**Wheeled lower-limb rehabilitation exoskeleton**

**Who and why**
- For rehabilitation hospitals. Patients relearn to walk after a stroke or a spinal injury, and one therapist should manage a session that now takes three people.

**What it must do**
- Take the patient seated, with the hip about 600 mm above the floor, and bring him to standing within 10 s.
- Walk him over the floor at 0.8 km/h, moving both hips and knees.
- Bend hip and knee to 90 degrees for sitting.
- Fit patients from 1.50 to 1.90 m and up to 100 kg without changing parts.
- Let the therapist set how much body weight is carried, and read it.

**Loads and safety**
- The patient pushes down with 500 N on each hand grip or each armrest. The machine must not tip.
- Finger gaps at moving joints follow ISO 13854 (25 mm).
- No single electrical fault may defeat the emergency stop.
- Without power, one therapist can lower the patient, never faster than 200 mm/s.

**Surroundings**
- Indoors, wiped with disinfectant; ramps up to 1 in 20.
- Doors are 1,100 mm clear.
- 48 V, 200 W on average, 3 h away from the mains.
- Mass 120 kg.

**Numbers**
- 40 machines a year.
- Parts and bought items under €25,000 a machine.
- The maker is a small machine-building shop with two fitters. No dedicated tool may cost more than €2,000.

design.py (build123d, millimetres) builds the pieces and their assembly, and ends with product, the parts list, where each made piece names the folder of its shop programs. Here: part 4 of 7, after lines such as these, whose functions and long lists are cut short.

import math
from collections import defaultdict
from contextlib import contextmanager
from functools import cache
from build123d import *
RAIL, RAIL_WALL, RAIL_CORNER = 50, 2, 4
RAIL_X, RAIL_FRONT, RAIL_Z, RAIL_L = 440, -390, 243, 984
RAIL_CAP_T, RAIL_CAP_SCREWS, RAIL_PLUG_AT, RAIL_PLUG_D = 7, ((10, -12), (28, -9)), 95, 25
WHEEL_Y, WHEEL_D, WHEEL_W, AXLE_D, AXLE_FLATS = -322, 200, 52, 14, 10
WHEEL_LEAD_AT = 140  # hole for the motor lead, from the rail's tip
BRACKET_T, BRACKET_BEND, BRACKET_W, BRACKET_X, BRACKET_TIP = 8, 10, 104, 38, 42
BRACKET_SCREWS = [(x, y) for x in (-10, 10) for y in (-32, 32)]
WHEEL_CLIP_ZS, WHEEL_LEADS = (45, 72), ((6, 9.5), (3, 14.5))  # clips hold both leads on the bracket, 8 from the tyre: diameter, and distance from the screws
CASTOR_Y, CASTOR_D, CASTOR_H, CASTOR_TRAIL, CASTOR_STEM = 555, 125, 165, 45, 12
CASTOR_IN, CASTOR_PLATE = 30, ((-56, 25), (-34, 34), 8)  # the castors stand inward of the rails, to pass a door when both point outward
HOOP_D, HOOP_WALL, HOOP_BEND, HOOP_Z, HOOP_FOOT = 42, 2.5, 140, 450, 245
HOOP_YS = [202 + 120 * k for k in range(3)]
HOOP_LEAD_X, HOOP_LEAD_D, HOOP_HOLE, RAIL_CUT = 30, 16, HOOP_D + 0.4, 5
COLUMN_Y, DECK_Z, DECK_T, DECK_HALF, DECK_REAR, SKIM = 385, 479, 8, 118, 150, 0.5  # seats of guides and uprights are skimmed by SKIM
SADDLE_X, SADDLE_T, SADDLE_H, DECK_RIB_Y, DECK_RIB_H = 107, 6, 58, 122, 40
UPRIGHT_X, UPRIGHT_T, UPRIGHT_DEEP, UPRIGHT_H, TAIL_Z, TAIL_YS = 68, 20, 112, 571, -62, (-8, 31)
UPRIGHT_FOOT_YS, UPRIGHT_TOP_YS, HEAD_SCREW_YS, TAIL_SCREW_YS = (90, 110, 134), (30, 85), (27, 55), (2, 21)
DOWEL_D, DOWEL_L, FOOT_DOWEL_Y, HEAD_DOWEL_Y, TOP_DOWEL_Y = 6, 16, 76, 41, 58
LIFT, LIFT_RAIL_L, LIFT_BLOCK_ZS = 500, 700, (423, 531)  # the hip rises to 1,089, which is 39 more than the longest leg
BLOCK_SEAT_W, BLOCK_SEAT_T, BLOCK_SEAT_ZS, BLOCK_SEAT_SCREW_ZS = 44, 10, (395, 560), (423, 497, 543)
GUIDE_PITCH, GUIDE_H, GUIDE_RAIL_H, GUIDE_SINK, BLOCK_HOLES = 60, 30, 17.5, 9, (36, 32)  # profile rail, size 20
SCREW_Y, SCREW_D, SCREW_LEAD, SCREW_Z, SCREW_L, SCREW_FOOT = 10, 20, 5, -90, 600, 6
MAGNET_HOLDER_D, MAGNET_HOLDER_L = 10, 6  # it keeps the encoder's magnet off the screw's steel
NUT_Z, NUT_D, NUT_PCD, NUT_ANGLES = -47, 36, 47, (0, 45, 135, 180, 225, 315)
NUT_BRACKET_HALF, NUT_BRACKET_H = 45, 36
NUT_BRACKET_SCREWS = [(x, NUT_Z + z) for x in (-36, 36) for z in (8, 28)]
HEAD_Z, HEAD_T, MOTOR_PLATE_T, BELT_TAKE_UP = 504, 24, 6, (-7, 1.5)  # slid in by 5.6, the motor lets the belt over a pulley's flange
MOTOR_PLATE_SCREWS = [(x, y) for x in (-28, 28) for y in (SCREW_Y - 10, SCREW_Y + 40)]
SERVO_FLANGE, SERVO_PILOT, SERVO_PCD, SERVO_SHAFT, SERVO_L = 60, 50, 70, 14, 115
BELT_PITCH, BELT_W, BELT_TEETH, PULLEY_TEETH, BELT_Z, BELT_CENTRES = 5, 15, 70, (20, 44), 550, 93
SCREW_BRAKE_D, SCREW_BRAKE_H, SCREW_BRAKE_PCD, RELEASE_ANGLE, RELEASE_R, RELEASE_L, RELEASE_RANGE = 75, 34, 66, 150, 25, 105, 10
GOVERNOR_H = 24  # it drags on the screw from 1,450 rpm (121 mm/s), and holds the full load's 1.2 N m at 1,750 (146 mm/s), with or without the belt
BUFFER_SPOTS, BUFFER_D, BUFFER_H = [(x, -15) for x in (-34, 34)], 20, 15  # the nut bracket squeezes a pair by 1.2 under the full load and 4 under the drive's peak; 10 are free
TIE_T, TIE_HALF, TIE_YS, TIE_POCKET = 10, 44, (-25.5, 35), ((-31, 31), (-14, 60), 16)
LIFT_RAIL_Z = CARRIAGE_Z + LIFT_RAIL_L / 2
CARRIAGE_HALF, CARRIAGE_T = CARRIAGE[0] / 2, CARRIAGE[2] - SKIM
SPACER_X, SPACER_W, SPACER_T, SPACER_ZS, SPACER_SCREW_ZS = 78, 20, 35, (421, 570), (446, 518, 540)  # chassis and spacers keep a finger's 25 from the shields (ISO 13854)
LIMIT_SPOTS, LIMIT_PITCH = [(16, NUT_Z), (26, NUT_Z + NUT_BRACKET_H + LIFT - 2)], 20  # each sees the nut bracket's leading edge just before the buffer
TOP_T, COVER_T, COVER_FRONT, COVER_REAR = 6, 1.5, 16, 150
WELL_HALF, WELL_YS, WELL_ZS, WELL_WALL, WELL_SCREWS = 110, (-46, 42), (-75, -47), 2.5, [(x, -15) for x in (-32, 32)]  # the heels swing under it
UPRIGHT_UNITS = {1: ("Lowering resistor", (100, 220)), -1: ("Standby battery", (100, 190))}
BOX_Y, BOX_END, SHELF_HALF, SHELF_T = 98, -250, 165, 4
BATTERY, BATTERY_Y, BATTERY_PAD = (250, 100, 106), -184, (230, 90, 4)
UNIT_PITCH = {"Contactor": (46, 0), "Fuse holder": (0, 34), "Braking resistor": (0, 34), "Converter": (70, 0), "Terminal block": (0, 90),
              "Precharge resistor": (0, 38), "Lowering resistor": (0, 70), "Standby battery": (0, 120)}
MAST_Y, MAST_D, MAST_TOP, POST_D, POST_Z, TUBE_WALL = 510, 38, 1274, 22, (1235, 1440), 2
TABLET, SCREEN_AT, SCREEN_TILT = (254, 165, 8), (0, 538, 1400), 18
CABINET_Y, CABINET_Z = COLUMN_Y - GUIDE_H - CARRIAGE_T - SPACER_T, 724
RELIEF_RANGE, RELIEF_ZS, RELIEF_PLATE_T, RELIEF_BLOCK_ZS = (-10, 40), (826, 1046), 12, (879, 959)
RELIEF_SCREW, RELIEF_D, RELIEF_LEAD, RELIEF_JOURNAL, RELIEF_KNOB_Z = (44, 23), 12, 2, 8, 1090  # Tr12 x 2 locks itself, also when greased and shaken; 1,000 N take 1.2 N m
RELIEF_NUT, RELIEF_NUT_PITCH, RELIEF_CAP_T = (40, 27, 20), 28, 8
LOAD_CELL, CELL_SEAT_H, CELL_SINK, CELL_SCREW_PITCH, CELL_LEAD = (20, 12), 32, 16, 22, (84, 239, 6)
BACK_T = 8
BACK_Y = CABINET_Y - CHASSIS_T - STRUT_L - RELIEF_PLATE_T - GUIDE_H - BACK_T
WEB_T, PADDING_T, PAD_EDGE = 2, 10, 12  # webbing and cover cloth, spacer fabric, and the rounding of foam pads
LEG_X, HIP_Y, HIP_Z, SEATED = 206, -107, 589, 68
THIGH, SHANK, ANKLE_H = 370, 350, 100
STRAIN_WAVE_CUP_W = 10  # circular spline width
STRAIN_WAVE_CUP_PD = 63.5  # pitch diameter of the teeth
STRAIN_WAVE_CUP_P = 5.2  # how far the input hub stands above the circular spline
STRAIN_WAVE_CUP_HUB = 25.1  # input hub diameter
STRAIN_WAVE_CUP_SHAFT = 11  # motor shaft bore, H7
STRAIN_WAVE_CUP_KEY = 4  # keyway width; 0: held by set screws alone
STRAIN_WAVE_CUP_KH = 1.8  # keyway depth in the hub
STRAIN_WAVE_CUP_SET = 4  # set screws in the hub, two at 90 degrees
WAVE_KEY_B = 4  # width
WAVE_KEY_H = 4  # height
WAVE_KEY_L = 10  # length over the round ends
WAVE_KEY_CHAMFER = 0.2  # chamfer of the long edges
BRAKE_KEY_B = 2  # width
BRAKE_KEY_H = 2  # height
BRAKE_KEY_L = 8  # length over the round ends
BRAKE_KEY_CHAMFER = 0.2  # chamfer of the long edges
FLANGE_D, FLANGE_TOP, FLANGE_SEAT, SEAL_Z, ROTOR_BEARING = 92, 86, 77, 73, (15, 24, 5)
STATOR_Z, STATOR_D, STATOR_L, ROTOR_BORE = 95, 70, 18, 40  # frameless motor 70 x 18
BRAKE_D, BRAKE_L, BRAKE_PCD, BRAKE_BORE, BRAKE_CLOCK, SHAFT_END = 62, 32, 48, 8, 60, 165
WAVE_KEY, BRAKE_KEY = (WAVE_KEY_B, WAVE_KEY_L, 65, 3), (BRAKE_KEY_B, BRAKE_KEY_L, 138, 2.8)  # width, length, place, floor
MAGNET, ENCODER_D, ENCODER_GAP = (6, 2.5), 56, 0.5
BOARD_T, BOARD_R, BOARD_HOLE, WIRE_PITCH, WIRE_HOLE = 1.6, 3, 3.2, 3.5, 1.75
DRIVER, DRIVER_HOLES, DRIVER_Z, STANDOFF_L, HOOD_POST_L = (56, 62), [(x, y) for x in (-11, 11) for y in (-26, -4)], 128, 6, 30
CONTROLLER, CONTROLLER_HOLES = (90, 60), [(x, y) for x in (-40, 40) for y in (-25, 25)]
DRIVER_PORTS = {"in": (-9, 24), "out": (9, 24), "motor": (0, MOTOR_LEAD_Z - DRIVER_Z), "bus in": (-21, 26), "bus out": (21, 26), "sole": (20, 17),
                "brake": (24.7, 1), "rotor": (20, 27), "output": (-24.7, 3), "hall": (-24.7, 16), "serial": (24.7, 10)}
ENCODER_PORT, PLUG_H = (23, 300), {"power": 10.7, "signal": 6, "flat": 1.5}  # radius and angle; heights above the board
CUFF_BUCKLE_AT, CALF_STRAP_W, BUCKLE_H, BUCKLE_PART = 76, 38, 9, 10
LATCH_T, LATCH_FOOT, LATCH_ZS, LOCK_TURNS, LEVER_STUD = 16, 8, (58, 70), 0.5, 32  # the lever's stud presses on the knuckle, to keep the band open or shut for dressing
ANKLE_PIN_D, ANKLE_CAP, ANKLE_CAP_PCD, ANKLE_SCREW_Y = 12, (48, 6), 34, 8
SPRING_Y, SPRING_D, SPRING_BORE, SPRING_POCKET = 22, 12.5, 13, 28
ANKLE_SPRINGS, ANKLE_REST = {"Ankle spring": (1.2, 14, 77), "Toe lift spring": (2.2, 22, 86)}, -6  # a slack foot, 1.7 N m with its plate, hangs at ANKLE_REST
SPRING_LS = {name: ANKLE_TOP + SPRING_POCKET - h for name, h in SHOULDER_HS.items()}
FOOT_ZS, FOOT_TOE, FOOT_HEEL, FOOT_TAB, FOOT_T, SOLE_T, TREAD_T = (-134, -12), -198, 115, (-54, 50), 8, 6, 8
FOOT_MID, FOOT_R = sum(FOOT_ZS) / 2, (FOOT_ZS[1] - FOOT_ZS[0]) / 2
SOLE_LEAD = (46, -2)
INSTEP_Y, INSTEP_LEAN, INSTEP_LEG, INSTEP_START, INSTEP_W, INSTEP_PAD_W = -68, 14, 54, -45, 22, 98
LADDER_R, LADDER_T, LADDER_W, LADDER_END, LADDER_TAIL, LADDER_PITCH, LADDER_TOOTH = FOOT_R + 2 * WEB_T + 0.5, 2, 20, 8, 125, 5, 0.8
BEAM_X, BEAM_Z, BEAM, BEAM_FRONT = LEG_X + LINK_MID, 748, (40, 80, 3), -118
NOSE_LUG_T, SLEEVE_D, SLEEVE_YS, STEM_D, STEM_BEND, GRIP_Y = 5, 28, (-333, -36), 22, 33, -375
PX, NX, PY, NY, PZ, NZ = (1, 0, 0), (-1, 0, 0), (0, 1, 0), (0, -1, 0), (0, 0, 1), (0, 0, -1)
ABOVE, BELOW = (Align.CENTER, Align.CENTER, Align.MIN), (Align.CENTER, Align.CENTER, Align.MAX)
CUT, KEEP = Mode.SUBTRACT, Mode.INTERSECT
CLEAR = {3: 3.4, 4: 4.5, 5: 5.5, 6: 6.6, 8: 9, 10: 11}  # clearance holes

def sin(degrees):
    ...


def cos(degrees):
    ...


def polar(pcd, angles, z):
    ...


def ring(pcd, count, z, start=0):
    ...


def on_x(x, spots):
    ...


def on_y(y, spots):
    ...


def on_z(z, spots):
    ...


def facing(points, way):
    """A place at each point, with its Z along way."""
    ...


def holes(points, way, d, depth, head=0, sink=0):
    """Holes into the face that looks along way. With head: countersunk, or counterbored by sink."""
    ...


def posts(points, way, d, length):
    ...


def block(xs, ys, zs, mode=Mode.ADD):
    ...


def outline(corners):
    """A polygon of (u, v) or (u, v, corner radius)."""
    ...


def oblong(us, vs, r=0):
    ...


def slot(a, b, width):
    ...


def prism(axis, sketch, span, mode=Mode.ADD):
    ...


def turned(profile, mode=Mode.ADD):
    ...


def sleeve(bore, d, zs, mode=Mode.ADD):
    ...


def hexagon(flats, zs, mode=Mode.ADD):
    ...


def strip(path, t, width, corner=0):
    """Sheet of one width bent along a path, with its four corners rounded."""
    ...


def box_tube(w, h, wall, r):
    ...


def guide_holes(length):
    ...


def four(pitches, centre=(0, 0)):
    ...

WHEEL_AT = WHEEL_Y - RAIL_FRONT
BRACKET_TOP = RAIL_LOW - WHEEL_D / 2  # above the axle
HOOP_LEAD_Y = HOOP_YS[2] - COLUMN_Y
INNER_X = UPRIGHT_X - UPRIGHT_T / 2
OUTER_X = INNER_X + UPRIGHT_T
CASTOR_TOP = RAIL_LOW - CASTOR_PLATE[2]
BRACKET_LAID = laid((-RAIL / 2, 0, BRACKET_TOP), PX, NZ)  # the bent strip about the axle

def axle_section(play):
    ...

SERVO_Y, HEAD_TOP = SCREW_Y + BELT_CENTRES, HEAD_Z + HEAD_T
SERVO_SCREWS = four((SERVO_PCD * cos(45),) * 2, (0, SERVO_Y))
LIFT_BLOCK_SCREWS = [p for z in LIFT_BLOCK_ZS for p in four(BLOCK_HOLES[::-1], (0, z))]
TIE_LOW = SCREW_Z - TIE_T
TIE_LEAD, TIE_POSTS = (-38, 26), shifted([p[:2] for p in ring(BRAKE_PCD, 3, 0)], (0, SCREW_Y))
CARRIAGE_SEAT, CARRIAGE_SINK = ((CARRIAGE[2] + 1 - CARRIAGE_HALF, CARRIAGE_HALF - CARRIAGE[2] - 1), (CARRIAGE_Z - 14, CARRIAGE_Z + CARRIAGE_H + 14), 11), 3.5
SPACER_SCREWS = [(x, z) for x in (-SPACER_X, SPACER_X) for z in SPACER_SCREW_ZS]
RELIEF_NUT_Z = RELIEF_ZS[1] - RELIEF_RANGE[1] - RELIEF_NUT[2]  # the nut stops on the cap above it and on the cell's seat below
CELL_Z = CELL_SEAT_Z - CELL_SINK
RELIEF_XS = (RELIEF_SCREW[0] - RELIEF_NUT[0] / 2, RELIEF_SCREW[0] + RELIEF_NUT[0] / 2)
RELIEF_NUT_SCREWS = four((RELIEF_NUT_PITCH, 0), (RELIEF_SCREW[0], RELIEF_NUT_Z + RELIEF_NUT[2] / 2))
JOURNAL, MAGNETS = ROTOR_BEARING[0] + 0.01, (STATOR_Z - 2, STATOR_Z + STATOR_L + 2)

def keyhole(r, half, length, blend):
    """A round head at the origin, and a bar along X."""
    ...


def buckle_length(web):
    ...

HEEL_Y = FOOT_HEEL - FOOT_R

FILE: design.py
@cache
def make_strain_wave_cup_wave_generator():
    ball, mid = 0.07 * STRAIN_WAVE_CUP_PD, 0.41 * STRAIN_WAVE_CUP_PD  # balls of the thin bearing and their circle; its ellipse (a few tenths) isn't drawn
    up = (Align.CENTER, Align.CENTER, Align.MAX)
    with BuildPart() as plug:
        with Locations((0, 0, STRAIN_WAVE_CUP_W - 0.3)):
            Cylinder(0.475 * STRAIN_WAVE_CUP_PD, STRAIN_WAVE_CUP_W - 0.3, align=up)
        with BuildSketch(Plane.XY.offset(STRAIN_WAVE_CUP_W)):  # gap between the races, where the balls show
            Circle(mid + 0.4 * ball)
            Circle(mid - 0.4 * ball, mode=Mode.SUBTRACT)
        extrude(amount=-STRAIN_WAVE_CUP_W / 2, mode=Mode.SUBTRACT)
        with Locations((0, 0, STRAIN_WAVE_CUP_W / 2)):
            with PolarLocations(mid, 23):
                Sphere(ball / 2)
        with Locations((0, 0, STRAIN_WAVE_CUP_W + STRAIN_WAVE_CUP_P)):
            Cylinder(STRAIN_WAVE_CUP_HUB / 2, STRAIN_WAVE_CUP_W + STRAIN_WAVE_CUP_P, align=up)
            Hole(STRAIN_WAVE_CUP_SHAFT / 2)
            if STRAIN_WAVE_CUP_KEY:
                with Locations((0, STRAIN_WAVE_CUP_SHAFT / 4 + STRAIN_WAVE_CUP_KH / 2, 0)):
                    Box(STRAIN_WAVE_CUP_KEY, STRAIN_WAVE_CUP_SHAFT / 2 + STRAIN_WAVE_CUP_KH, 3 * (STRAIN_WAVE_CUP_W + STRAIN_WAVE_CUP_P), mode=Mode.SUBTRACT)
        with Locations(Location((0, -STRAIN_WAVE_CUP_HUB / 4, STRAIN_WAVE_CUP_W + STRAIN_WAVE_CUP_P / 2), (90, 0, 0)), Location((STRAIN_WAVE_CUP_HUB / 4, 0, STRAIN_WAVE_CUP_W + STRAIN_WAVE_CUP_P / 2), (0, 90, 0))):
            Cylinder(STRAIN_WAVE_CUP_SET / 2, STRAIN_WAVE_CUP_HUB / 2, mode=Mode.SUBTRACT)
    return plug.part


@cache
def make_stator():
    with BuildPart() as stator:
        sleeve(51, STATOR_D, (0, STATOR_L))
        with Locations((0, 0, STATOR_L / 2)), PolarLocations(25.5, 18):
            Box(2.4, 1.2, STATOR_L, mode=CUT)
    return stator.part


@cache
def make_windings():
    with BuildPart() as windings:
        turned([(53.6, 0), (66, 0), (66, -5, 1.5), (53.6, -5, 1.5)])
        turned([(53.6, STATOR_L), (66, STATOR_L), (66, STATOR_L + 5, 1.5), (53.6, STATOR_L + 5, 1.5)])
    return windings.part


@cache
def make_rotor():
    with BuildPart() as rotor:
        sleeve(ROTOR_BORE, 49.8, (-2, STATOR_L + 2))
        with Locations((0, 0, STATOR_L / 2)), PolarLocations(24.9, 20):
            Box(5, 0.5, STATOR_L + 4, mode=CUT)
    return rotor.part


@cache
def make_brake_body():  # drawn released, with its flange and armature
    with BuildPart() as body:
        turned([(15, 0), (BRAKE_D, 0), (BRAKE_D, 3), (15, 3)])
        turned([(14.4, 8.2), (BRAKE_D - 1, 8.2), (BRAKE_D - 1, 11.2), (BRAKE_D, 11.2), (BRAKE_D, BRAKE_L, 0.6), (14.4, BRAKE_L)])
        posts(ring(BRAKE_PCD, 3, 2), PZ, 5.5, 7)
        holes(ring(BRAKE_PCD, 3, BRAKE_L), PZ, 3.2, BRAKE_L)
    return body.part


@cache
def make_brake_disc():
    with BuildPart() as disc:
        turned([(BRAKE_BORE, 3.1), (40, 3.1), (40, 8.1), (14, 8.1), (14, 13.1), (BRAKE_BORE, 13.1)])
        block((-BRAKE_KEY[0] / 2, BRAKE_KEY[0] / 2), (0, BRAKE_BORE / 2 + 1), (0, 20), CUT)
    return disc.part


@cache
def make_wave_key_key():
    with BuildPart() as key:
        with BuildSketch():
            SlotOverall(WAVE_KEY_L, WAVE_KEY_B)
        extrude(amount=WAVE_KEY_H)
        chamfer(key.faces().sort_by(Axis.Z)[0].edges() + key.faces().sort_by(Axis.Z)[-1].edges(), WAVE_KEY_CHAMFER)
    return key.part


@cache
def make_brake_key_key():
    with BuildPart() as key:
        with BuildSketch():
            SlotOverall(BRAKE_KEY_L, BRAKE_KEY_B)
        extrude(amount=BRAKE_KEY_H)
        chamfer(key.faces().sort_by(Axis.Z)[0].edges() + key.faces().sort_by(Axis.Z)[-1].edges(), BRAKE_KEY_CHAMFER)
    return key.part


@cache
def make_standoff(length, stud):
    with BuildPart() as post:
        hexagon(5.5, (0, length))
        posts([(0, 0, 0)], NZ, 3, stud)
        holes([(0, 0, length)], PZ, 3, 5)
    return post.part


@cache
def make_nut(d, flats, height):
    with BuildPart() as nut:
        hexagon(flats, (0, height))
        holes([(0, 0, height)], PZ, d, height)
    return nut.part


@cache
def make_bush():
    with BuildPart() as bush:
        turned([(ANKLE_PIN_D + 0.04, -0.95), (20, -0.95), (20, 0), (ANKLE_PIN_D + 2.02, 0), (ANKLE_PIN_D + 2.02, 5.9, 0.3), (ANKLE_PIN_D + 0.04, 5.9)])
    return bush.part


@cache
def make_ankle_spring(name):
    with BuildPart() as spring:
        sleeve(SPRING_D - 2 * ANKLE_SPRINGS[name][0], SPRING_D, (0, SPRING_LS[name]))
    return spring.part


PLUNGER_THREAD, PLUNGER_TRAVEL = 11.5, 6


@cache
def make_plunger_body():
    with BuildPart() as body:
        turned([(0, 0), (12, 0), (12, -PLUNGER_THREAD, 0.9), (0, -PLUNGER_THREAD)])
        hexagon(14, (0, 7))
        holes([(0, 0, 7)], PZ, 6.06, 30)
    return body.part


@cache
def make_plunger_pin():
    tip = -PLUNGER_THREAD - PLUNGER_TRAVEL
    with BuildPart() as pin:
        revolve(Plane.XZ * outline([(0, tip), (2.5, tip), (3, tip + 0.5), (3, 7), (7.5, 7), (7.5, 15, 3), (12.5, 20, 2), (12.5, 28, 5), (0, 29)]), Axis.Z)
    return pin.part


def guide_section(play):
    half = [(10 + play, -play), (10 + play, 7.9), (7.3 + play, 10.2), (7.3 + play, 11.9), (10 + play, 14), (10 + play, 16.6 + play), (9.1 + play, GUIDE_RAIL_H + play)]
    return outline(half + [(-y, z) for y, z in half[::-1]])


@cache
def make_guide_rail(length):
    with BuildPart() as rail:
        prism("x", guide_section(0), (-length / 2, length / 2))
        holes([(x, 0, GUIDE_RAIL_H) for x in guide_holes(length)], PZ, 6, GUIDE_RAIL_H, 9.5, GUIDE_RAIL_H - GUIDE_SINK)
    return rail.part


@cache
def make_guide_block():
    with BuildPart() as slide:
        block((-25.25, 25.25), (-22, 22), (4.6, GUIDE_H))
        block((-38.75, 38.75), (-21.3, 21.3), (4.6, GUIDE_H - 1.3))
        prism("x", guide_section(0.05), (-40, 40), CUT)
        holes(on_z(GUIDE_H, four(BLOCK_HOLES)), PZ, 5, 6.5)
    return slide.part


RELIEF_FOOT, RELIEF_FLAT, KNOB_SET_Z, KNOB_BORE = CELL_Z + LOAD_CELL[1], RELIEF_JOURNAL / 2 - 1, 7, 16


@cache
def make_relief_screw():  # with a flat for the knob's set screw
    shoulder, top = RELIEF_ZS[1] - 0.2, RELIEF_KNOB_Z + KNOB_BORE
    with BuildPart() as screw:
        turned([(0, RELIEF_FOOT), (RELIEF_D, RELIEF_FOOT, 1), (RELIEF_D, shoulder), (RELIEF_JOURNAL - 0.06, shoulder), (RELIEF_JOURNAL - 0.06, top, 0.5), (0, top)])
        block((RELIEF_FLAT, RELIEF_D), (-RELIEF_D, RELIEF_D), (RELIEF_KNOB_Z, top), CUT)
    return screw.part


@cache
def make_relief_nut():
    _, deep, high = RELIEF_NUT
    with BuildPart() as nut:
        block(RELIEF_XS, (BACK_T, BACK_T + deep), (RELIEF_NUT_Z, RELIEF_NUT_Z + high))
        holes([(*RELIEF_SCREW, RELIEF_NUT_Z)], NZ, RELIEF_D + 0.1, high)
        holes(on_y(BACK_T, RELIEF_NUT_SCREWS), NY, 5, 10)
    return nut.part


@cache
def make_relief_knob():
    with BuildPart() as knob:
        revolve(Plane.XZ * outline([(0, 0), (11, 0), (11, 14, 3), (25, 17, 3), (25, 30, 5), (0, 31)]), Axis.Z)
        holes(ring(56, 7, 32), PZ, 14, 20)
        holes([(0, 0, 0)], NZ, RELIEF_JOURNAL, KNOB_BORE)
        holes([(11, 0, KNOB_SET_Z)], PX, 5, 11)
    return knob.part


@cache
def make_load_cell():
    d, high = LOAD_CELL
    with BuildPart() as cell:
        turned([(0, 0), (d, 0), (d, high - 2, 0.5), (5, high - 2), (5, high, 0.5), (0, high)])
    return cell.part


DRIVE_END = BELT_Z - 10 - SCREW_Z


@cache
def make_ball_screw():  # with the keys of pulley, governor and brake in its drive end; it hangs in tension, and its foot floats
    top = DRIVE_END + 56 + GOVERNOR_H
    with BuildPart() as screw:
        turned([(0, -SCREW_FOOT), (JOURNAL, -SCREW_FOOT, 0.5), (JOURNAL, 0), (SCREW_D, 0, 1.2), (SCREW_D, SCREW_L, 1), (15, SCREW_L), (15, DRIVE_END), (12, DRIVE_END), (12, top, 0.5), (0, top)])
        for low, high in ((5, 21), (44, 54), (41 + GOVERNOR_H, 49 + GOVERNOR_H)):
            prism("y", slot((0, DRIVE_END + low), (0, DRIVE_END + high), 4), (0, 7.2))
        holes([(0, 0, -SCREW_FOOT)], NZ, MAGNET[0] + 0.1, MAGNET[1] - 1)
    return screw.part


@cache
def make_governor_drum():
    with BuildPart() as drum:
        turned([(26, 0), (SCREW_BRAKE_D, 0, 0.5), (SCREW_BRAKE_D, GOVERNOR_H, 0.5), (26, GOVERNOR_H), (26, GOVERNOR_H - 2), (57, GOVERNOR_H - 2), (57, 2), (26, 2)])
        holes(ring(SCREW_BRAKE_PCD, 3, GOVERNOR_H, 90), PZ, CLEAR[4], GOVERNOR_H)
    return drum.part


@cache
def make_governor_rotor():  # with its flyweights at rest
    with BuildPart() as rotor:
        turned([(12, 1), (24, 1), (24, 3), (56, 3), (56, GOVERNOR_H - 3), (24, GOVERNOR_H - 3), (24, GOVERNOR_H - 1), (12, GOVERNOR_H - 1)])
        block((-2, 2), (0, 7.8), (0, GOVERNOR_H), CUT)
    return rotor.part


@cache
def make_screw_brake():  # enclosed, and drawn released
    with BuildPart() as body:
        turned([(26, 0), (SCREW_BRAKE_D, 0), (SCREW_BRAKE_D, SCREW_BRAKE_H, 1), (0, SCREW_BRAKE_H), (0, 30), (26, 30), (26, 12.1), (56, 12.1), (56, 5.9), (26, 5.9)])
        holes(ring(SCREW_BRAKE_PCD, 3, SCREW_BRAKE_H, 90), PZ, CLEAR[4], SCREW_BRAKE_H)
    return body.part


@cache
def make_screw_brake_disc():
    with BuildPart() as disc:
        turned([(12, 1), (24, 1), (24, 6), (54, 6), (54, 12), (24, 12), (24, 17), (12, 17)])
        block((-2, 2), (0, 7.8), (0, 20), CUT)
    return disc.part


@cache
def make_release_lever():  # origin: the brake's axis, on its back
    with BuildPart() as lever:
        prism("z", keyhole(RELEASE_R, 6, RELEASE_L - 30, 6), (0, 4))
        prism("z", slot((RELEASE_L - 35, 0), (RELEASE_L - 9, 0), 18), (-2, 6))
    return lever.part


@cache
def make_ball_nut():  # with the safety nut under its flange
    with BuildPart() as nut:
        turned([(SCREW_D + 0.2, -32), (34, -32, 0.8), (34, -10), (58, -10), (58, 0), (NUT_D, 0), (NUT_D, 41, 0.8), (SCREW_D + 0.2, 41)])
        block((-30, 30), (-22, 22), (-32, 41), KEEP)
        holes(polar(NUT_PCD, NUT_ANGLES, 0), PZ, CLEAR[6], 10)
    return nut.part


SERVO_SOCKET_ZS = (-35, -75)  # power and encoder


@cache
def make_servo_body():
    half = SERVO_FLANGE / 2
    with BuildPart() as body:
        prism("z", oblong((-half, half), (-half, half), 4), (-10, 0))
        prism("z", oblong((-half, half), (-half, half), 12), (25 - SERVO_L, -10))
        posts([(0, 0, -SERVO_L)], PZ, 54, 25)
        posts([(0, 0, 0)], PZ, SERVO_PILOT, 3)
        for z in SERVO_SOCKET_ZS:
            block((half, half + 12), (-10, 10), (z - 12, z + 12))
        holes(ring(SERVO_PCD, 4, 0, 45), PZ, 5, 10)
        holes([(0, 0, 3)], PZ, SERVO_SHAFT + 0.1, 60)
    return body.part


@cache
def make_servo_shaft():
    with BuildPart() as shaft:
        turned([(0, -56.9), (SERVO_SHAFT, -56.9), (SERVO_SHAFT, 32, 0.5), (0, 32)])
        prism("y", slot((0, 12), (0, 27), 5), (0, 8.9))
    return shaft.part


PITCH_RS = [n * BELT_PITCH / (2 * math.pi) for n in PULLEY_TEETH]
BELT_SLANT = math.asin((PITCH_RS[0] - PITCH_RS[1]) / BELT_CENTRES)
BELT_RUN = BELT_CENTRES * math.cos(BELT_SLANT)
BELT_STEP = (2 * BELT_RUN + PITCH_RS[0] * (math.pi + 2 * BELT_SLANT) + PITCH_RS[1] * (math.pi - 2 * BELT_SLANT)) / BELT_TEETH


def on_belt(s, h):
    """The point s along the loop, clockwise from the top of the motor pulley, and h outside the pitch line."""
    (r1, r2), a, run = PITCH_RS, BELT_SLANT, BELT_RUN
    wrap = r2 * (math.pi - 2 * a)
    if s < run:
        return (r1 + h) * math.sin(a) + s * math.cos(a), (r1 + h) * math.cos(a) - s * math.sin(a)
    if s < run + wrap:
        t = math.pi / 2 - a - (s - run) / r2
        return BELT_CENTRES + (r2 + h) * math.cos(t), (r2 + h) * math.sin(t)
    s -= run + wrap
    if s < run:
        return BELT_CENTRES + (r2 + h) * math.sin(a) - s * math.cos(a), -(r2 + h) * math.cos(a) - s * math.sin(a)
    t = a - math.pi / 2 - (s - run) / r1
    return (r1 + h) * math.cos(t), (r1 + h) * math.sin(t)


@cache
def make_timing_belt():
    tooth = [(-1.6, -0.6), (-1.0, -2.1), (1.0, -2.1), (1.6, -0.6)]
    with BuildPart() as belt:
        with BuildSketch(Plane.XY.offset(-BELT_W / 2)):
            with Locations((0, 0)):
                Circle(PITCH_RS[0] + 1.2)
            with Locations((BELT_CENTRES, 0)):
                Circle(PITCH_RS[1] + 1.2)
            make_hull()
            Polygon(*[on_belt((k + 0.5) * BELT_STEP + u, h) for k in range(BELT_TEETH) for u, h in tooth], align=None, mode=CUT)
        extrude(amount=BELT_W)
    return belt.part


PULLEYS = [(SERVO_SHAFT, 5, 9.3, 26, -1), (12, 4, 7.8, 40, 1)]  # bore, keyway's width and reach, hub, the hub's side


@cache
def make_pulley(k):
    (bore, key, reach, hub, way), r = PULLEYS[k], PITCH_RS[k] - 0.65
    first = math.degrees(math.pi / 2 - BELT_SLANT - (0.5 * BELT_STEP - k * BELT_RUN) / PITCH_RS[k])
    with BuildPart() as pulley:
        with BuildSketch(Plane.XY.offset(-8.5)):
            Circle(r)
            with PolarLocations(r, PULLEY_TEETH[k], first):
                Rectangle(4.2, 3.4, mode=CUT)
        extrude(amount=17)
        for z in (-10, 8.5):
            posts([(0, 0, z)], PZ, 2 * r + 5, 1.5)
        posts([(0, 0, 10 * way)], (0, 0, way), hub, 8)
        holes([(0, 0, 20)], PZ, bore, 40)
        block((-key / 2, key / 2), (0, reach), (-20, 20), CUT)
        holes([(way * hub / 2, 0, 14 * way)], (way, 0, 0), 5, hub / 2)
    return pulley.part


@cache
def make_buffer():
    with BuildPart() as buffer:
        turned([(0, -7), (6, -7), (6, 0), (BUFFER_D, 0), (BUFFER_D, BUFFER_H, 1), (0, BUFFER_H)])
    return buffer.part


@cache
def make_unit(name):
    """A boxed electrical unit on a foot with screw holes, with a row of terminals on top."""
    (w, d, h), hole, count = UNITS[name]
    spots = four(UNIT_PITCH[name])
    with BuildPart() as unit:
        prism("z", oblong((-max(w / 2, spots[-1][0] + 5), max(w / 2, spots[-1][0] + 5)), (-max(d / 2, spots[-1][1] + 5), max(d / 2, spots[-1][1] + 5)), 2), (0, 3))
        prism("z", oblong((-w / 2, w / 2), (-d / 2, d / 2), 3), (3, h))
        posts([terminal(name, k) for k in range(count)], NZ, 7, 4)
        holes(on_z(3, spots), PZ, hole, 3)
    return unit.part


UNITS = {"Contactor": ((36, 38, 52), 4.5, 3), "Fuse holder": ((30, 24, 30), 3.4, 4), "Braking resistor": ((26, 24, 50), 4.5, 1),  # sizes, screw hole, terminals
         "Converter": ((60, 40, 18), 3.4, 2), "Terminal block": ((24, 80, 16), 3.4, 8),
         "Precharge resistor": ((16, 28, 15), 4.5, 2), "Lowering resistor": ((24, 60, 30), 4.5, 3), "Standby battery": ((24, 110, 48), 4.5, 2)}


def terminal(name, k, centre=(0, 0), floor=0):
    (_, d, h), _, count = UNITS[name]
    return centre[0], centre[1] + d * (k - (count - 1) / 2) / count, floor + h + 4


@cache
def make_battery():
    w, d, h = BATTERY
    with BuildPart() as pack:
        prism("y", oblong((-w / 2, w / 2), (0, h), 5), (-d / 2, d / 2))
        block((30, 60), (d / 2, d / 2 + 6), (78, 96))  # its socket
    return pack.part


@cache
def make_battery_pad():  # drawn squeezed
    w, d, t = BATTERY_PAD
    with BuildPart() as pad:
        Box(w, d, t, align=ABOVE)
    return pad.part


@cache
def make_limit_switch():
    with BuildPart() as switch:
        prism("z", oblong((-14, 14), (-8, 8), 2), (0, 6))
        block((-6.5, 6.5), (-8, 8), (6, INNER_X - NUT_BRACKET_HALF - 2))
        holes(on_z(6, four((LIMIT_PITCH, 0))), PZ, CLEAR[3], 6)
    return switch.part


@cache
def make_panel_part(hole, collar, rise, deep):
    """A switch or socket in a panel hole: collar in front, threaded body behind."""
    with BuildPart() as part:
        turned([(0, -deep), (hole - 2, -deep), (hole - 2, -10), (hole, -10), (hole, 0), (collar, 0), (collar, rise, 0.6), (collar - 5, rise), (collar - 5, rise - 0.6), (0, rise - 0.6)])
    return part.part


@cache
def make_stop_head():
    with BuildPart() as head:
        revolve(Plane.XZ * outline([(0, 3.4), (7, 3.4), (7, 6), (16.5, 6, 1), (16.5, 16, 4), (0, 17.5)]), Axis.Z)
        holes(ring(35, 10, 18), PZ, 4, 12)
    return head.part


@cache
def make_knob():
    with BuildPart() as knob:
        revolve(Plane.XZ * outline([(0, 1.4), (4.5, 1.4), (4.5, 2.5), (18, 2.5), (17, 17, 3), (0, 18)]), Axis.Z)
        holes(ring(37, 12, 19), PZ, 4.5, 13)
    return knob.part


@cache
def make_range_sensor():  # y and z as in the rail's cap
    with BuildPart() as sensor:
        prism("y", oblong((-18.7, 18.7), (-4.7, 18.7), 2), (-3, 12))
        prism("y", slot((-8, 7), (8, 7), 15), (0.3 - RAIL_CAP_T, -3))
    return sensor.part


@cache
def make_tube_plug():  # the ribs of all tube plugs stand 0.5 further out until they are driven in
    inner = RAIL / 2 - RAIL_WALL
    with BuildPart() as plug:
        prism("y", oblong((-RAIL / 2, RAIL / 2), (-RAIL / 2, RAIL / 2), RAIL_CORNER), (0, 6))
        fillet(plug.faces().sort_by(Axis.Y)[-1].edges(), 2)
        prism("y", box_tube(2 * inner - 2, 2 * inner - 2, 1.4, 2), (-14, 0))
        for y in (-12, -8, -4):
            prism("y", box_tube(2 * inner + 0.04, 2 * inner + 0.04, 1.5, RAIL_CORNER - RAIL_WALL), (y, y + 1))
    return plug.part


@cache
def make_hole_plug():
    with BuildPart() as plug:
        turned([(0, 0), (RAIL_PLUG_D - 2, 0), (RAIL_PLUG_D - 2, -7), (RAIL_PLUG_D - 1, -7), (RAIL_PLUG_D + 0.7, -RAIL_WALL - 0.1), (RAIL_PLUG_D - 0.1, -RAIL_WALL - 0.1), (RAIL_PLUG_D - 0.1, 0),
                (30, 0), (30, 1.5, 1), (0, 1.5)])
    return plug.part


@cache
def make_post_plug():
    bore = POST_D - 2 * TUBE_WALL + 0.1
    with BuildPart() as plug:
        turned([(0, 0), (bore - 4.5, 0), (bore - 4.5, -10), (bore - 2, -10), (bore - 2, 0), (POST_D, 0), (POST_D, 3, 1), (0, 3)])
        for z in (-9, -6, -3):
            sleeve(bore - 3, bore, (z, z + 1))
    return plug.part


@cache
def make_wheel_axle():  # with the stator; origin: under the middle of the rail
    with BuildPart() as axle:
        turned([(0, -21), (20, -21), (20, -14), (128, -14), (128, 10), (24, 10), (24, BRACKET_X), (0, BRACKET_X)])
        prism("z", axle_section(0), (BRACKET_X, BRACKET_X + 18))
    return axle.part

@cache
def make_wheel_hub():
    with BuildPart() as hub:
        turned([(0, -27), (44, -27), (50, -23), (140, -23), (140, -25), (152, -25), (152, 21), (140, 21), (140, 19), (50, 19), (44, 23), (24.1, 23), (24.1, 10.5), (129, 10.5), (129, -14.5),
                (20.1, -14.5), (20.1, -21.5), (0, -21.5)])
        posts(ring(118, 6, -23), NZ, 8, 2)
        posts(ring(118, 6, 19), PZ, 8, 2)
    return hub.part


@cache
def make_tyre():
    r, half = WHEEL_D / 2, WHEEL_W / 2
    with BuildPart() as tyre:
        revolve(Plane.XZ * outline([(76, -2 - half + 1), (84, -2 - half, 8), (r, -2 - half + 1, 14), (r, half - 3, 14), (84, half - 2, 8), (76, half - 3)]), Axis.Z)
    return tyre.part


@cache
def make_castor_stem():  # origin: on the floor, under the stem
    with BuildPart() as stem:
        turned([(0, CASTOR_H - 50), (16, CASTOR_H - 50), (16, CASTOR_H - 7), (36, CASTOR_H - 7), (36, CASTOR_H), (CASTOR_STEM, CASTOR_H), (CASTOR_STEM, CASTOR_H + 22, 1), (0, CASTOR_H + 22)])
    return stem.part


@cache
def make_castor_body():
    r = CASTOR_D / 2
    with BuildPart() as body:
        prism("x", outline([(22, CASTOR_H - 12, 6), (-40, CASTOR_H - 14, 30), (-CASTOR_TRAIL - 48, 118, 14), (-CASTOR_TRAIL - 48, 92), (-CASTOR_TRAIL - 20, r - 18, 18), (-CASTOR_TRAIL + 25, r - 18, 18), (22, 100, 20)]), (-19, 19))
        prism("x", outline([(0, CASTOR_H - 12), (-42, CASTOR_H - 15, 30), (-CASTOR_TRAIL - 40, 124), (-CASTOR_TRAIL, 130, 60), (0, 124)]), (-36, 36))
        turned([(0, 112), (46, 112, 3), (46, CASTOR_H - 7.1, 2), (0, CASTOR_H - 7.1)])
        holes([(0, 0, CASTOR_H)], PZ, 16.1, 50.1)
        holes([(20, -CASTOR_TRAIL, r)], PX, 10.1, 40)
    return body.part


@cache
def make_castor_pedal():
    with BuildPart() as pedal:
        prism("x", outline([(-CASTOR_TRAIL - 48, 94), (-CASTOR_TRAIL - 48, 111), (-CASTOR_TRAIL - 62, 111, 6), (-CASTOR_TRAIL - 84, 96, 3), (-CASTOR_TRAIL - 82, 86, 3)]), (-18, 18))
    return pedal.part


@cache
def make_castor_wheels():
    with BuildPart() as wheels:
        turned([(0, -38), (98, -38, 3), (98, -19.5), (10, -19.5), (10, 19.5), (98, 19.5), (98, 38, 3), (0, 38)])
    return wheels.part


@cache
def make_castor_tyres():
    with BuildPart() as tyres:
        for s in (-1, 1):
            revolve(Plane.XZ * outline([(49, s * 20), (CASTOR_D / 2, s * 20, 4), (CASTOR_D / 2, s * 36, 6), (49, s * 36)]), Axis.Z)
    return tyres.part


@cache
def make_tablet():
    w, h, t = TABLET
    with BuildPart() as tablet:
        prism("z", oblong((-w / 2, w / 2), (0, h), 8), (0, t))
        fillet(tablet.faces().sort_by(Axis.Z)[0].edges(), 2)
    return tablet.part


@cache
def make_grip_collar():
    with BuildPart() as collar:
        turned([(STEM_D, -7), (36, -7, 1), (36, 15, 1), (SLEEVE_D, 15), (SLEEVE_D, 0), (STEM_D, 0)])
        block((-12, 12), (-27, -15), (-6, 14))
        posts([(-22, -22, 7.5)], PX, 9, 44)  # bolt and nut
        posts([(12, -22, 7.5)], PX, 15, 12)  # the cam of its lever
        prism("z", outline([(17, -22), (23, -22), (25, 0, 20), (16, 20), (14, 18), (21, 0, 18)]), (3.5, 11.5))
    return collar.part


@cache
def make_grip_plug():
    with BuildPart() as plug:
        turned([(0, -12), (STEM_D - 6, -12, 1), (STEM_D - 6, 0), (25, 0), (25, 4, 1.5), (0, 4)])
        for z in (-10, -7, -4):
            sleeve(STEM_D - 7, STEM_D - 3.96, (z, z + 1))
    return plug.part


@cache
def make_foam_grip(bore, d, length):
    with BuildPart() as grip:
        revolve(Plane.XZ * outline([(bore / 2, 0), (d / 2, 0, 2.5), (d / 2, length, 2.5), (bore / 2, length)]), Axis.Z)
    return grip.part


@cache
def make_lever_stud():  # origin: its tip
    with BuildPart() as stud:
        turned([(0, 0), (6, 0, 0.6), (6, LEVER_STUD), (14, LEVER_STUD), (14, 50, 1), (0, 50)])
    return stud.part


@cache
def make_lever_handle():
    with BuildPart() as handle:
        revolve(Plane.XZ * outline([(0, 7), (3, 7), (3, 11), (7, 11, 1), (7, 44, 5), (0, 44)]), Axis.Z)
    return handle.part


@cache
def make_buckle(web, xs, rivets=False):
    """One of its halves."""
    length, half = buckle_length(web), web / 2 + 4
    with BuildPart() as buckle:
        prism("z", oblong((-length / 2, length / 2), (-half, half), 5), (0, BUCKLE_H))
        chamfer(buckle.faces().sort_by(Axis.Z)[-1].edges(), 1.5)
        for s in (-1, 1):
            prism("z", slot((s * (length / 2 - 6), -web / 2), (s * (length / 2 - 6), web / 2), 3), (0, BUCKLE_H), CUT)
            prism("z", slot((-7, s * half), (7, s * half), 7), (2, BUCKLE_H), CUT)
            block((11 - length / 2, length / 2 - 11), sorted((s * 2, s * (half - 2))), (1.5, 7.5), CUT)  # room for the prongs
        block((9, 10), (-half, half), (7, BUCKLE_H), CUT)
        if rivets:  # the pivots of its release tabs
            posts([(0, s * (half - 9), BUCKLE_H) for s in (-1, 1)], PZ, 6, 1)
        block(xs, (-half, half), (0, BUCKLE_H + 1), KEEP)
    return buckle.part


@cache
def make_ratchet():  # origin: the middle of the instep's arch
    r = FOOT_R + WEB_T
    with BuildPart() as ratchet:
        prism("z", outline([(r - 12, -36), (r + 3, -38, 3), (r + 13, -14, 4), (r + 11, -4, 3), (r + 6, 0), (r - 2, 0)]), (-15, 15))
        holes([(0, 0, 20)], PZ, 2 * r, 40)
        posts([(r + 6, -18, -17)], PZ, 5, 34)
        sleeve(2 * LADDER_R, 2 * (LADDER_R + LADDER_T + LADDER_TOOTH + 0.1), (-LADDER_W / 2 - 0.1, LADDER_W / 2 + 0.1), CUT)
    return ratchet.part


@cache
def make_ladder_strap(tucked):  # origin: the middle of the instep's arch; its tail is tucked down on the webbing, or stands out
    arc, top, leg = math.pi * LADDER_R / 2, LADDER_R + LADDER_T, INSTEP_LEG + LADDER_END
    path = (leg, (LADDER_R, 180), LADDER_TAIL - arc) if tucked else (leg, (LADDER_R, 90), LADDER_TAIL)
    with BuildPart() as band:
        strip(path, LADDER_T, LADDER_W, 6)
    with BuildPart() as ladder:
        add(Pos(-leg, -top, 0) * band.part)
        for run in range(-90, 100, LADDER_PITCH):
            with Locations(Rot(0, 0, 90 * run / arc) * Pos(top, 0, 0) if tucked or run < 0 else Pos(top, run, 0)):
                Box(2 * LADDER_TOOTH, 2, LADDER_W - 4)
        posts([(-INSTEP_LEG, -LADDER_R, 0)], PY, 12, LADDER_R - FOOT_R)  # its steel-bushed eye
        holes([(-INSTEP_LEG, -top, 0)], NY, CLEAR[4], top - FOOT_R)
    return ladder.part


@cache
def make_sole_sensor():
    with BuildPart() as film:
        prism("x", slot((FOOT_TOE + 70, FOOT_MID), (HEEL_Y + 10, FOOT_MID), 44), (-0.3, 0))
        prism("x", slot((SOLE_LEAD[0], FOOT_MID), SOLE_LEAD, 10), (-0.3, 0))
    return film.part


@cache
def make_grommet(hole, bore, wall):
    with BuildPart() as grommet:
        turned([(bore, 1.5, 0.5), (hole + 3, 1.5, 0.8), (hole + 3, 0), (hole, 0), (hole, -wall), (hole + 2, -wall), (hole + 2, -wall - 1.5, 1), (bore, -wall - 1.5, 0.5)])
    return grommet.part


GLAND_THREAD, GLAND_NUT_H, CLIP_T = 8, 4, 1.5


@cache
def make_gland(sizes, leads):
    """Its cap nut squeezes a slit insert onto each lead."""
    d, flats, height = sizes
    with BuildPart() as gland:
        turned([(0, -GLAND_THREAD), (d, -GLAND_THREAD, 0.8), (d, 0), (d, 6), (flats - 0.5, 6), (flats - 0.5, height, 2.5), (0, height)])
        hexagon(flats, (0, 4))
        hexagon(flats, (6, 12))
        for lead, x, y in leads:
            holes([(x, y, height)], PZ, lead + 0.1, height + GLAND_THREAD)
    return gland.part


@cache
def make_cable_clip():  # origin: its screw
    (thick, first), (thin, last) = WHEEL_LEADS
    with BuildPart() as clip:
        prism("y", outline([(-5, 0), (last + thin / 2 + CLIP_T, 0), (last + thin / 2 + CLIP_T, thick + 1, 3), (first - thick / 2 - CLIP_T, thick + 1, 3), (first - thick / 2 - CLIP_T, CLIP_T), (-5, CLIP_T)]), (-5, 5))
        for d, x in WHEEL_LEADS:
            prism("y", slot((x, -d), (x, thick / 2), d + 0.1), (-5, 5), CUT)
        holes([(0, 0, 0)], NZ, CLEAR[4], CLIP_T)
    return clip.part


@cache
def make_hand_control():
    with BuildPart() as control:
        prism("x", outline([(-70, 0), (-48, 0), (-25, 22, 30), (25, 34), (25, 0), (55, 0), (55, 40), (72, 44, 5), (70, 60, 6), (-35, 40, 45)]), (-20, 20))
    return control.part


# ---- Boards, bare
@cache
def make_board(sizes, spots):
    with BuildPart() as board:
        prism("z", oblong((-sizes[0] / 2, sizes[0] / 2), (-sizes[1] / 2, sizes[1] / 2), BOARD_R), (0, BOARD_T))
        holes(on_z(0, spots), NZ, BOARD_HOLE, BOARD_T)
    return board.part


def make_servo_board():
    with BuildPart() as board:
        add(make_board(DRIVER, tuple(DRIVER_HOLES)))
        holes([(k * WIRE_PITCH, DRIVER_PORTS["motor"][1], 0) for k in (-1, 0, 1)], NZ, WIRE_HOLE, BOARD_T)
    return board.part


def make_controller_board():
    return make_board(CONTROLLER, tuple(CONTROLLER_HOLES))


@cache
def make_encoder_board():
    with BuildPart() as board:
        Cylinder(ENCODER_D / 2, BOARD_T, align=ABOVE)
        holes(ring(BRAKE_PCD, 3, 0), NZ, BOARD_HOLE, BOARD_T)
    return board.part


# ---- Every copy, with its body and place, in the order of assembly
PLACES, BODIES, JOINS, STEPS, NAMED = defaultdict(list), {"frame": []}, [], [[]], {}
SIDES, HERE = {1: "left", -1: "right"}, Location()


def along(frame, way):
    """A direction of that frame, in the product's."""
    return [round(v, 6) for v in (frame * Pos(*way)).position - frame.position]


def where(frame, point):
    return [round(v, 3) for v in (frame * Pos(*point)).position]


def put(way, travel, *copies, **more):
    """One step: each copy is (piece, body, place). Gives the copies' names."""
    names = []
    for piece, body, place in copies:
        PLACES[piece].append(place)
        names.append(f"{piece}-{len(PLACES[piece])}")
        BODIES.setdefault(body, []).append(names[-1])
    STEPS[-1].append({"put": names, **({"from": list(way), "travel": travel} if way else {}), **more})
    return names if len(names) > 1 else names[0]


def screws(size, body, frame, points, way):
    """size: the kind of head, then thread x length."""
    kind, thread = size.split()
    return put(along(frame, way), float(thread.split("x")[1]) + 2, *[(f"{kind} screw {thread}", body, frame * place) for place in facing(points, way)])


def grommets(size, body, frame, points, way):
    put(along(frame, way), 18, *[(f"Grommet {size}", body, frame * place) for place in facing(points, way)])


def from_above():
    """The last step works between the legs: its pieces are lowered, and then moved in."""
    step = STEPS[-1][-1]
    step["path"] = [[v * (step["travel"] + 10) for v in step.pop("from")], [0, 0, 900]]
    del step["travel"]


def join(how, first, *others):
    JOINS.extend([first, other, how] for other in others)


@contextmanager
def aside(name, way, travel):
    """What is built on the bench, and then brought in as one."""
    STEPS.append([])
    yield
    steps = STEPS.pop()
    STEPS[0].append({"group": name, "steps": steps})
    STEPS[-1].append({"put": [f"@{name}"], **({"from": list(way), "travel": travel} if way else {})})


def padded(way, travel, cover, padding, body, place, bare=0, **more):
    """A cloth cover with its padding laminated to it. Gives the two copies' names."""
    names = [put(way, travel, (piece, body, place * shift), **more) for piece, shift in ((cover, Pos()), (padding, Pos(bare, WEB_T, 0)))]
    join("glue", *names)
    return names


def bearing(name, way, travel, inner, outer, place):
    return put(way, travel, (f"{name} inner ring", inner, place), (f"{name} outer ring", outer, place))


def frame_at(origin, x, z):
    return Plane(origin, x_dir=x, z_dir=z).location


def panel_part(name, body, place, nut, wall, *more):
    """A switch or socket goes in from the front, and its nut from behind."""
    names = put(along(place, PZ), 30, (name, body, place), *[(piece, body, place) for piece in more])
    put(along(place, NZ), 25, (nut, body, place * Pos(0, 0, -wall) * Rot(180, 0, 0)))
    return names


def dowels(host, points, way, out):
    """Pressed into the face of the column that looks along way, until so much stands out."""
    for place in facing([Vector(p) + Vector(way) * (out - DOWEL_L) for p in points], way):
        join("press", host, put(way, 40, ("Dowel", "frame", COLUMN * place)))


def buckled(name, way, place):
    """A buckle of the harness, shut. Gives the names of its socket and its tongue."""
    return put(way, 20, (name, "harness", place), (f"{name} tongue", "harness", place))


def plunger(name, fixed, place):
    NAMED[name] = (put(along(place, PZ), 25, ("Plunger body", fixed, place), ("Plunger pin", name, place)), fixed, place)


COLUMN, CABINET, BACK = Pos(0, COLUMN_Y, DECK_Z), Pos(0, CABINET_Y, CABINET_Z), Pos(0, BACK_Y, 0)
BOX = COLUMN * Pos(0, BOX_Y, 0) * Rot(0, 0, 180)
RAILS = {s: Pos(s * RAIL_X, RAIL_FRONT, RAIL_Z) for s in SIDES}
AXLES = {s: Pos(s * RAIL_X, WHEEL_Y, WHEEL_D / 2) * Rot(0, 0, 90 - 90 * s) for s in SIDES}
CASTORS = {s: Pos(s * (RAIL_X - CASTOR_IN), CASTOR_Y, 0) for s in SIDES}
ARMS = Pos(0, HIP_Y, BEAM_Z)
HIPS = {s: frame_at((s * LEG_X, HIP_Y, HIP_Z), NZ, (s, 0, 0)) for s in SIDES}
THIGHS = {s: HIPS[s] * Rot(0, 0, -s * SEATED) for s in SIDES}
KNEES = {s: THIGHS[s] * Pos(THIGH, 0, 0) for s in SIDES}
SHANKS = {s: KNEES[s] * Rot(0, 0, s * SEATED) for s in SIDES}
ANKLES = {s: SHANKS[s] * Pos(SHANK, 0, 0) for s in SIDES}
SCREEN = frame_at(SCREEN_AT, NX, (0, cos(SCREEN_TILT), sin(SCREEN_TILT)))
BELT = COLUMN * frame_at((0, SERVO_Y, BELT_Z), NY, PZ)
LIFT_BEDS = {s: COLUMN * frame_at((s * UPRIGHT_X, -GUIDE_H, LIFT_RAIL_Z), PZ, PY) for s in SIDES}
GOVERNOR = COLUMN * Pos(0, SCREW_Y, UPRIGHT_H + TOP_T)
SCREW_BRAKE = GOVERNOR * Pos(0, 0, GOVERNOR_H)
RELEASE = SCREW_BRAKE * Pos(0, 0, SCREW_BRAKE_H) * Rot(0, 0, RELEASE_ANGLE)
DRIVES = {}


def build_base():
    """The frame is MIG welded in a jig and then powder coated."""
    rails = put(None, 0, *[("Base rail", "frame", RAILS[s]) for s in SIDES])
    hoops = [put(PZ, 60, ("Rear hoop" if k == 2 else "Hoop", "frame", Pos(0, y, HOOP_Z))) for k, y in enumerate(HOOP_YS)]
    saddles = put(NZ, 70, *[("Saddle", "frame", COLUMN * Pos(s * SADDLE_X, 0, -DECK_T)) for s in SIDES])
    deck = put(PZ, 30, ("Deck", "frame", COLUMN))
    rib = put(NZ, 60, ("Deck rib", "frame", COLUMN * Pos(0, DECK_RIB_Y, -DECK_T)))
    shelf = put(PZ, 30, ("Shelf", "frame", BOX))
    join("weld", deck, hoops[2], rib, shelf)
    plates = put(NZ, 30, *[("Castor plate", "frame", RAILS[s] * Pos(0, CASTOR_Y - RAIL_FRONT, -RAIL / 2) * Rot(0, 0, 90 - 90 * s)) for s in SIDES])
    feet = put(NZ, 30, *[("Castor post", "frame", CASTORS[s] * Pos(0, 0, CASTOR_TOP)) for s in SIDES])
    for rail, saddle, plate, foot in zip(rails, saddles, plates, feet):
        join("weld", rail, *hoops, plate)
        join("weld", plate, foot)
        join("weld", saddle, *hoops, deck, rib, shelf)
    for (s, side), rail in zip(SIDES.items(), rails):
        axle, hub = AXLES[s], AXLES[s] * frame_at((0, 0, 0), PY, PX)
        put(NY, 125, ("Nut bar", "frame", RAILS[s] * Pos(0, WHEEL_AT, RAIL_WALL - RAIL / 2)))
        bracket = put(NZ, 30, ("Wheel bracket", "frame", axle * BRACKET_LAID))
        screws("Button M6x20", "frame", axle, on_z(BRACKET_TOP - BRACKET_T, BRACKET_SCREWS), NZ)
        put((-s, 0, 0), 20, *[("Cable clip", "frame", axle * frame_at((BRACKET_X, 0, z), (0, s, 0), NX)) for z in WHEEL_CLIP_ZS])
        screws("Button M4x8", "frame", axle, [(BRACKET_X - CLIP_T, 0, z) for z in WHEEL_CLIP_ZS], NX)
        NAMED[f"{side} wheel"] = put((-s, 0, 0), 60, ("Wheel axle", "frame", hub), ("Wheel hub", f"{side} wheel", hub), ("Tyre", f"{side} wheel", hub))
        put((s, 0, 0), 20, ("Axle nut", "frame", hub * Pos(0, 0, BRACKET_X + BRACKET_T)))
        join("snap", put((s, 0, 0), 30, ("Wheel cover", "frame", axle * Pos(BRACKET_X + BRACKET_T, 0, 0))), bracket)
        grommets("14", "frame", RAILS[s], [(0, WHEEL_LEAD_AT, -RAIL / 2)], NZ)
        wheels = CASTORS[s] * frame_at((0, -CASTOR_TRAIL, CASTOR_D / 2), PY, PX)
        NAMED[f"{side} castor"] = put(NZ, 30, ("Castor stem", "frame", CASTORS[s]), ("Castor body", f"{side} castor", CASTORS[s]), ("Castor pedal", f"{side} castor", CASTORS[s]),
                                      ("Castor wheels", f"{side} castor wheel", wheels), ("Castor tyres", f"{side} castor wheel", wheels))
        with aside(f"{side} rail tip", NY, 30):
            join("glue", put(None, 0, ("Rail cap", "frame", RAILS[s])), put(PY, 30, ("Range sensor", "frame", RAILS[s])))
        for way in (-1, 1):
            screws("Tapping 2.9x9.5", "frame", RAILS[s], on_x(way * RAIL / 2, RAIL_CAP_SCREWS), (way, 0, 0))
        join("press", rail, put(PY, 25, ("Tube plug", "frame", RAILS[s] * Pos(0, RAIL_L, 0))))
        join("snap", put(PZ, 15, ("Hole plug", "frame", RAILS[s] * Pos(0, RAIL_PLUG_AT, RAIL / 2))), rail)
        grommets("16", "frame", COLUMN, [(s * HOOP_LEAD_X, HOOP_LEAD_Y, 0)], PZ)


def build_guides():
    put(None, 0, ("Foot tie", "frame", COLUMN))
    NAMED["buffers"] = put(PZ, 15, *[("Buffer", "frame", COLUMN * Pos(x, y, TAIL_Z)) for x, y in BUFFER_SPOTS])
    for s, side in SIDES.items():
        middle, (unit, spot) = COLUMN * Pos(s * UPRIGHT_X, 0, 0), UPRIGHT_UNITS[s]
        with aside(f"{side} upright", PZ, 40):
            upright = put(None, 0, (f"{side.title()} upright", "frame", middle))
            dowels(upright, [(s * UPRIGHT_X, FOOT_DOWEL_Y, -SKIM)], NZ, 6)
            dowels(upright, [(s * UPRIGHT_X, TOP_DOWEL_Y, UPRIGHT_H)], PZ, 5.5)
            put(NY, 20, ("Block seat", "frame", middle))
            screws("Sunk M8x30", "frame", middle, [(0, 0, z) for z in BLOCK_SEAT_SCREW_ZS], NY)
            put(NY, 20, *[("Lift block", "frame", LIFT_BEDS[s] * Pos(z - LIFT_RAIL_Z, 0, 0)) for z in LIFT_BLOCK_ZS])
            screws("Cap M5x16", "frame", middle, on_y(BLOCK_SEAT_T, LIFT_BLOCK_SCREWS), PY)
            put((-s, 0, 0), 20, (unit, "frame", COLUMN * frame_at((s * INNER_X, *spot), (0, -s, 0), (-s, 0, 0))))
            screws("Cap M4x10", "frame", COLUMN, on_x(s * (INNER_X - 3), four(UNIT_PITCH[unit], spot)), (-s, 0, 0))
            if s > 0:
                put(NX, 20, *[("Limit switch", "frame", COLUMN * frame_at((INNER_X, y, z), PY, NX)) for y, z in LIMIT_SPOTS])
                screws("Cap M3x10", "frame", COLUMN, on_x(INNER_X - 6, [p for c in LIMIT_SPOTS for p in four((LIMIT_PITCH, 0), c)]), NX)
        screws("Sunk M8x25", "frame", middle, [(0, y, TAIL_Z - TIE_T) for y in TAIL_SCREW_YS], NZ)


def build_lift_drive():
    def pulley(k, piece, body):
        place, (bore, _, _, _, way) = BELT * Pos(k * BELT_CENTRES, 0, 0), PULLEYS[k]
        put(PZ, 70, (piece, body, place))
        screws("Set M5x8", body, place, [(way * (bore / 2 + 8), 0, 14 * way)], (way, 0, 0))
        STEPS[-1][-1]["travel"] = 50

    axis = COLUMN * Pos(0, SCREW_Y, 0)
    with aside("lift screw", None, 0):
        NAMED["ball screw"] = put(None, 0, ("Ball screw", "lift screw", axis * Pos(0, 0, SCREW_Z) * Rot(0, 0, -90)), ("Ball nut", "carriage", axis * Pos(0, 0, NUT_Z)))
        NAMED["nut bracket"] = put(PZ, 660, ("Nut bracket", "carriage", axis * Pos(0, 0, NUT_Z)))
        screws("Cap M6x20", "carriage", axis, polar(NUT_PCD, NUT_ANGLES, NUT_Z - 10), NZ)
        join("press", NAMED["ball screw"][0], bearing("Rotor bearing", NZ, 20, "lift screw", "frame", axis * Pos(0, 0, SCREW_Z - ROTOR_BEARING[2]))[0])
        foot = axis * Pos(0, 0, SCREW_Z - SCREW_FOOT)
        join("glue", put(NZ, 10, ("Magnet holder", "lift screw", foot)), NAMED["ball screw"][0], put(NZ, 10, ("Encoder magnet", "lift screw", foot * Pos(0, 0, -MAGNET_HOLDER_L - 1))))
    STEPS[-1][-1]["path"] = [[0, 0, 60], [0, -100, 0]]
    with aside("head", PZ, 120):
        head = put(None, 0, ("Head block", "frame", COLUMN * Pos(0, 0, HEAD_Z)))
        NAMED["top buffers"] = put(NZ, 15, *[("Buffer", "frame", COLUMN * place) for place in facing(on_z(HEAD_Z, BUFFER_SPOTS), NZ)])
    for s in SIDES:
        dowels(head, [(s * INNER_X, HEAD_DOWEL_Y, HEAD_Z + HEAD_T / 2)], (s, 0, 0), DOWEL_L / 2)
        screws("Sunk M8x35", "frame", COLUMN, [(s * OUTER_X, y, HEAD_Z + HEAD_T / 2) for y in HEAD_SCREW_YS], (s, 0, 0))
    for k in range(2):  # push fits: the lock nut clamps the inner rings, the motor plate the outer ones
        bearing("Head bearing", PZ, 100, "lift screw", "frame", axis * Pos(0, 0, SCREW_Z + SCREW_L + 9 * k))
    with aside("lift motor", PZ, 230):
        NAMED["servo"] = put(None, 0, ("Lift motor", "frame", COLUMN * Pos(0, SERVO_Y, HEAD_TOP)), ("Lift motor shaft", "lift rotor", BELT * Pos(0, 0, HEAD_TOP - BELT_Z)))
        pulley(0, "Motor pulley", "lift rotor")
        put(PZ, 50, ("Motor plate", "frame", COLUMN * Pos(0, 0, HEAD_TOP)))
        put(PZ, 15, *[("Washer 5", "frame", COLUMN * Pos(x, y, HEAD_TOP + MOTOR_PLATE_T)) for x, y in SERVO_SCREWS])
        screws("Hex M5x16", "frame", COLUMN, on_z(HEAD_TOP + MOTOR_PLATE_T + 1, SERVO_SCREWS), PZ)  # a spanner reaches them under the belt
    screws("Button M5x16", "frame", COLUMN, on_z(HEAD_TOP + MOTOR_PLATE_T, MOTOR_PLATE_SCREWS), PZ)
    put(PZ, 80, ("Lock nut", "lift screw", axis * Pos(0, 0, HEAD_TOP)))
    pulley(1, "Screw pulley", "lift screw")
    put(None, 0, ("Timing belt", "frame", BELT), in_place="wound")  # slipped over the pulleys with the motor slid in


def build_lift():
    """The lift is built and run in on the bench, and lowered through the deck onto its dowels. The rails push the keepers out of the blocks as they go in."""
    front, board = -GUIDE_H - CARRIAGE_T, TIE_LOW - STANDOFF_L - BOARD_T
    with aside("lift", PZ, 220):
        build_guides()
        build_lift_drive()
        with aside("carriage", PZ, LIFT_RAIL_L + 60):
            put(None, 0, ("Carriage", "carriage", COLUMN * Pos(0, -GUIDE_H, 0)))
            put(NY, 20, *[("Chassis spacer", "carriage", COLUMN * Pos(s * SPACER_X, front, 0)) for s in SIDES])
            screws("Sunk M8x25", "carriage", COLUMN, on_y(-GUIDE_H, SPACER_SCREWS), PY)
            for bed in LIFT_BEDS.values():
                put(PY, 30, ("Lift rail", "carriage", bed))
                screws("Cap M5x16", "carriage", bed, [(x, 0, GUIDE_SINK) for x in guide_holes(LIFT_RAIL_L)], PZ)
        screws("Button M6x16", "carriage", COLUMN, on_y(front + CARRIAGE_SINK, NUT_BRACKET_SCREWS), NY)
    screws("Cap M8x25", "frame", COLUMN, [(s * UPRIGHT_X, y, -DECK_T) for s in SIDES for y in UPRIGHT_FOOT_YS], NZ)
    put(NZ, 10, *[("Short standoff", "frame", COLUMN * place) for place in facing(on_z(TIE_LOW, TIE_POSTS), NZ)])
    put(NZ, 15, ("Encoder board", "frame", COLUMN * Pos(0, SCREW_Y, board) * Rot(0, 0, 180 - ENCODER_PORT[1])))
    screws("Button M3x6", "frame", COLUMN, on_z(board, TIE_POSTS), NZ)
    put(NZ, 170, ("Lift well", "frame", COLUMN))
    screws("Button M4x10", "frame", COLUMN, on_z(TIE_LOW - 3, WELL_SCREWS), NZ)
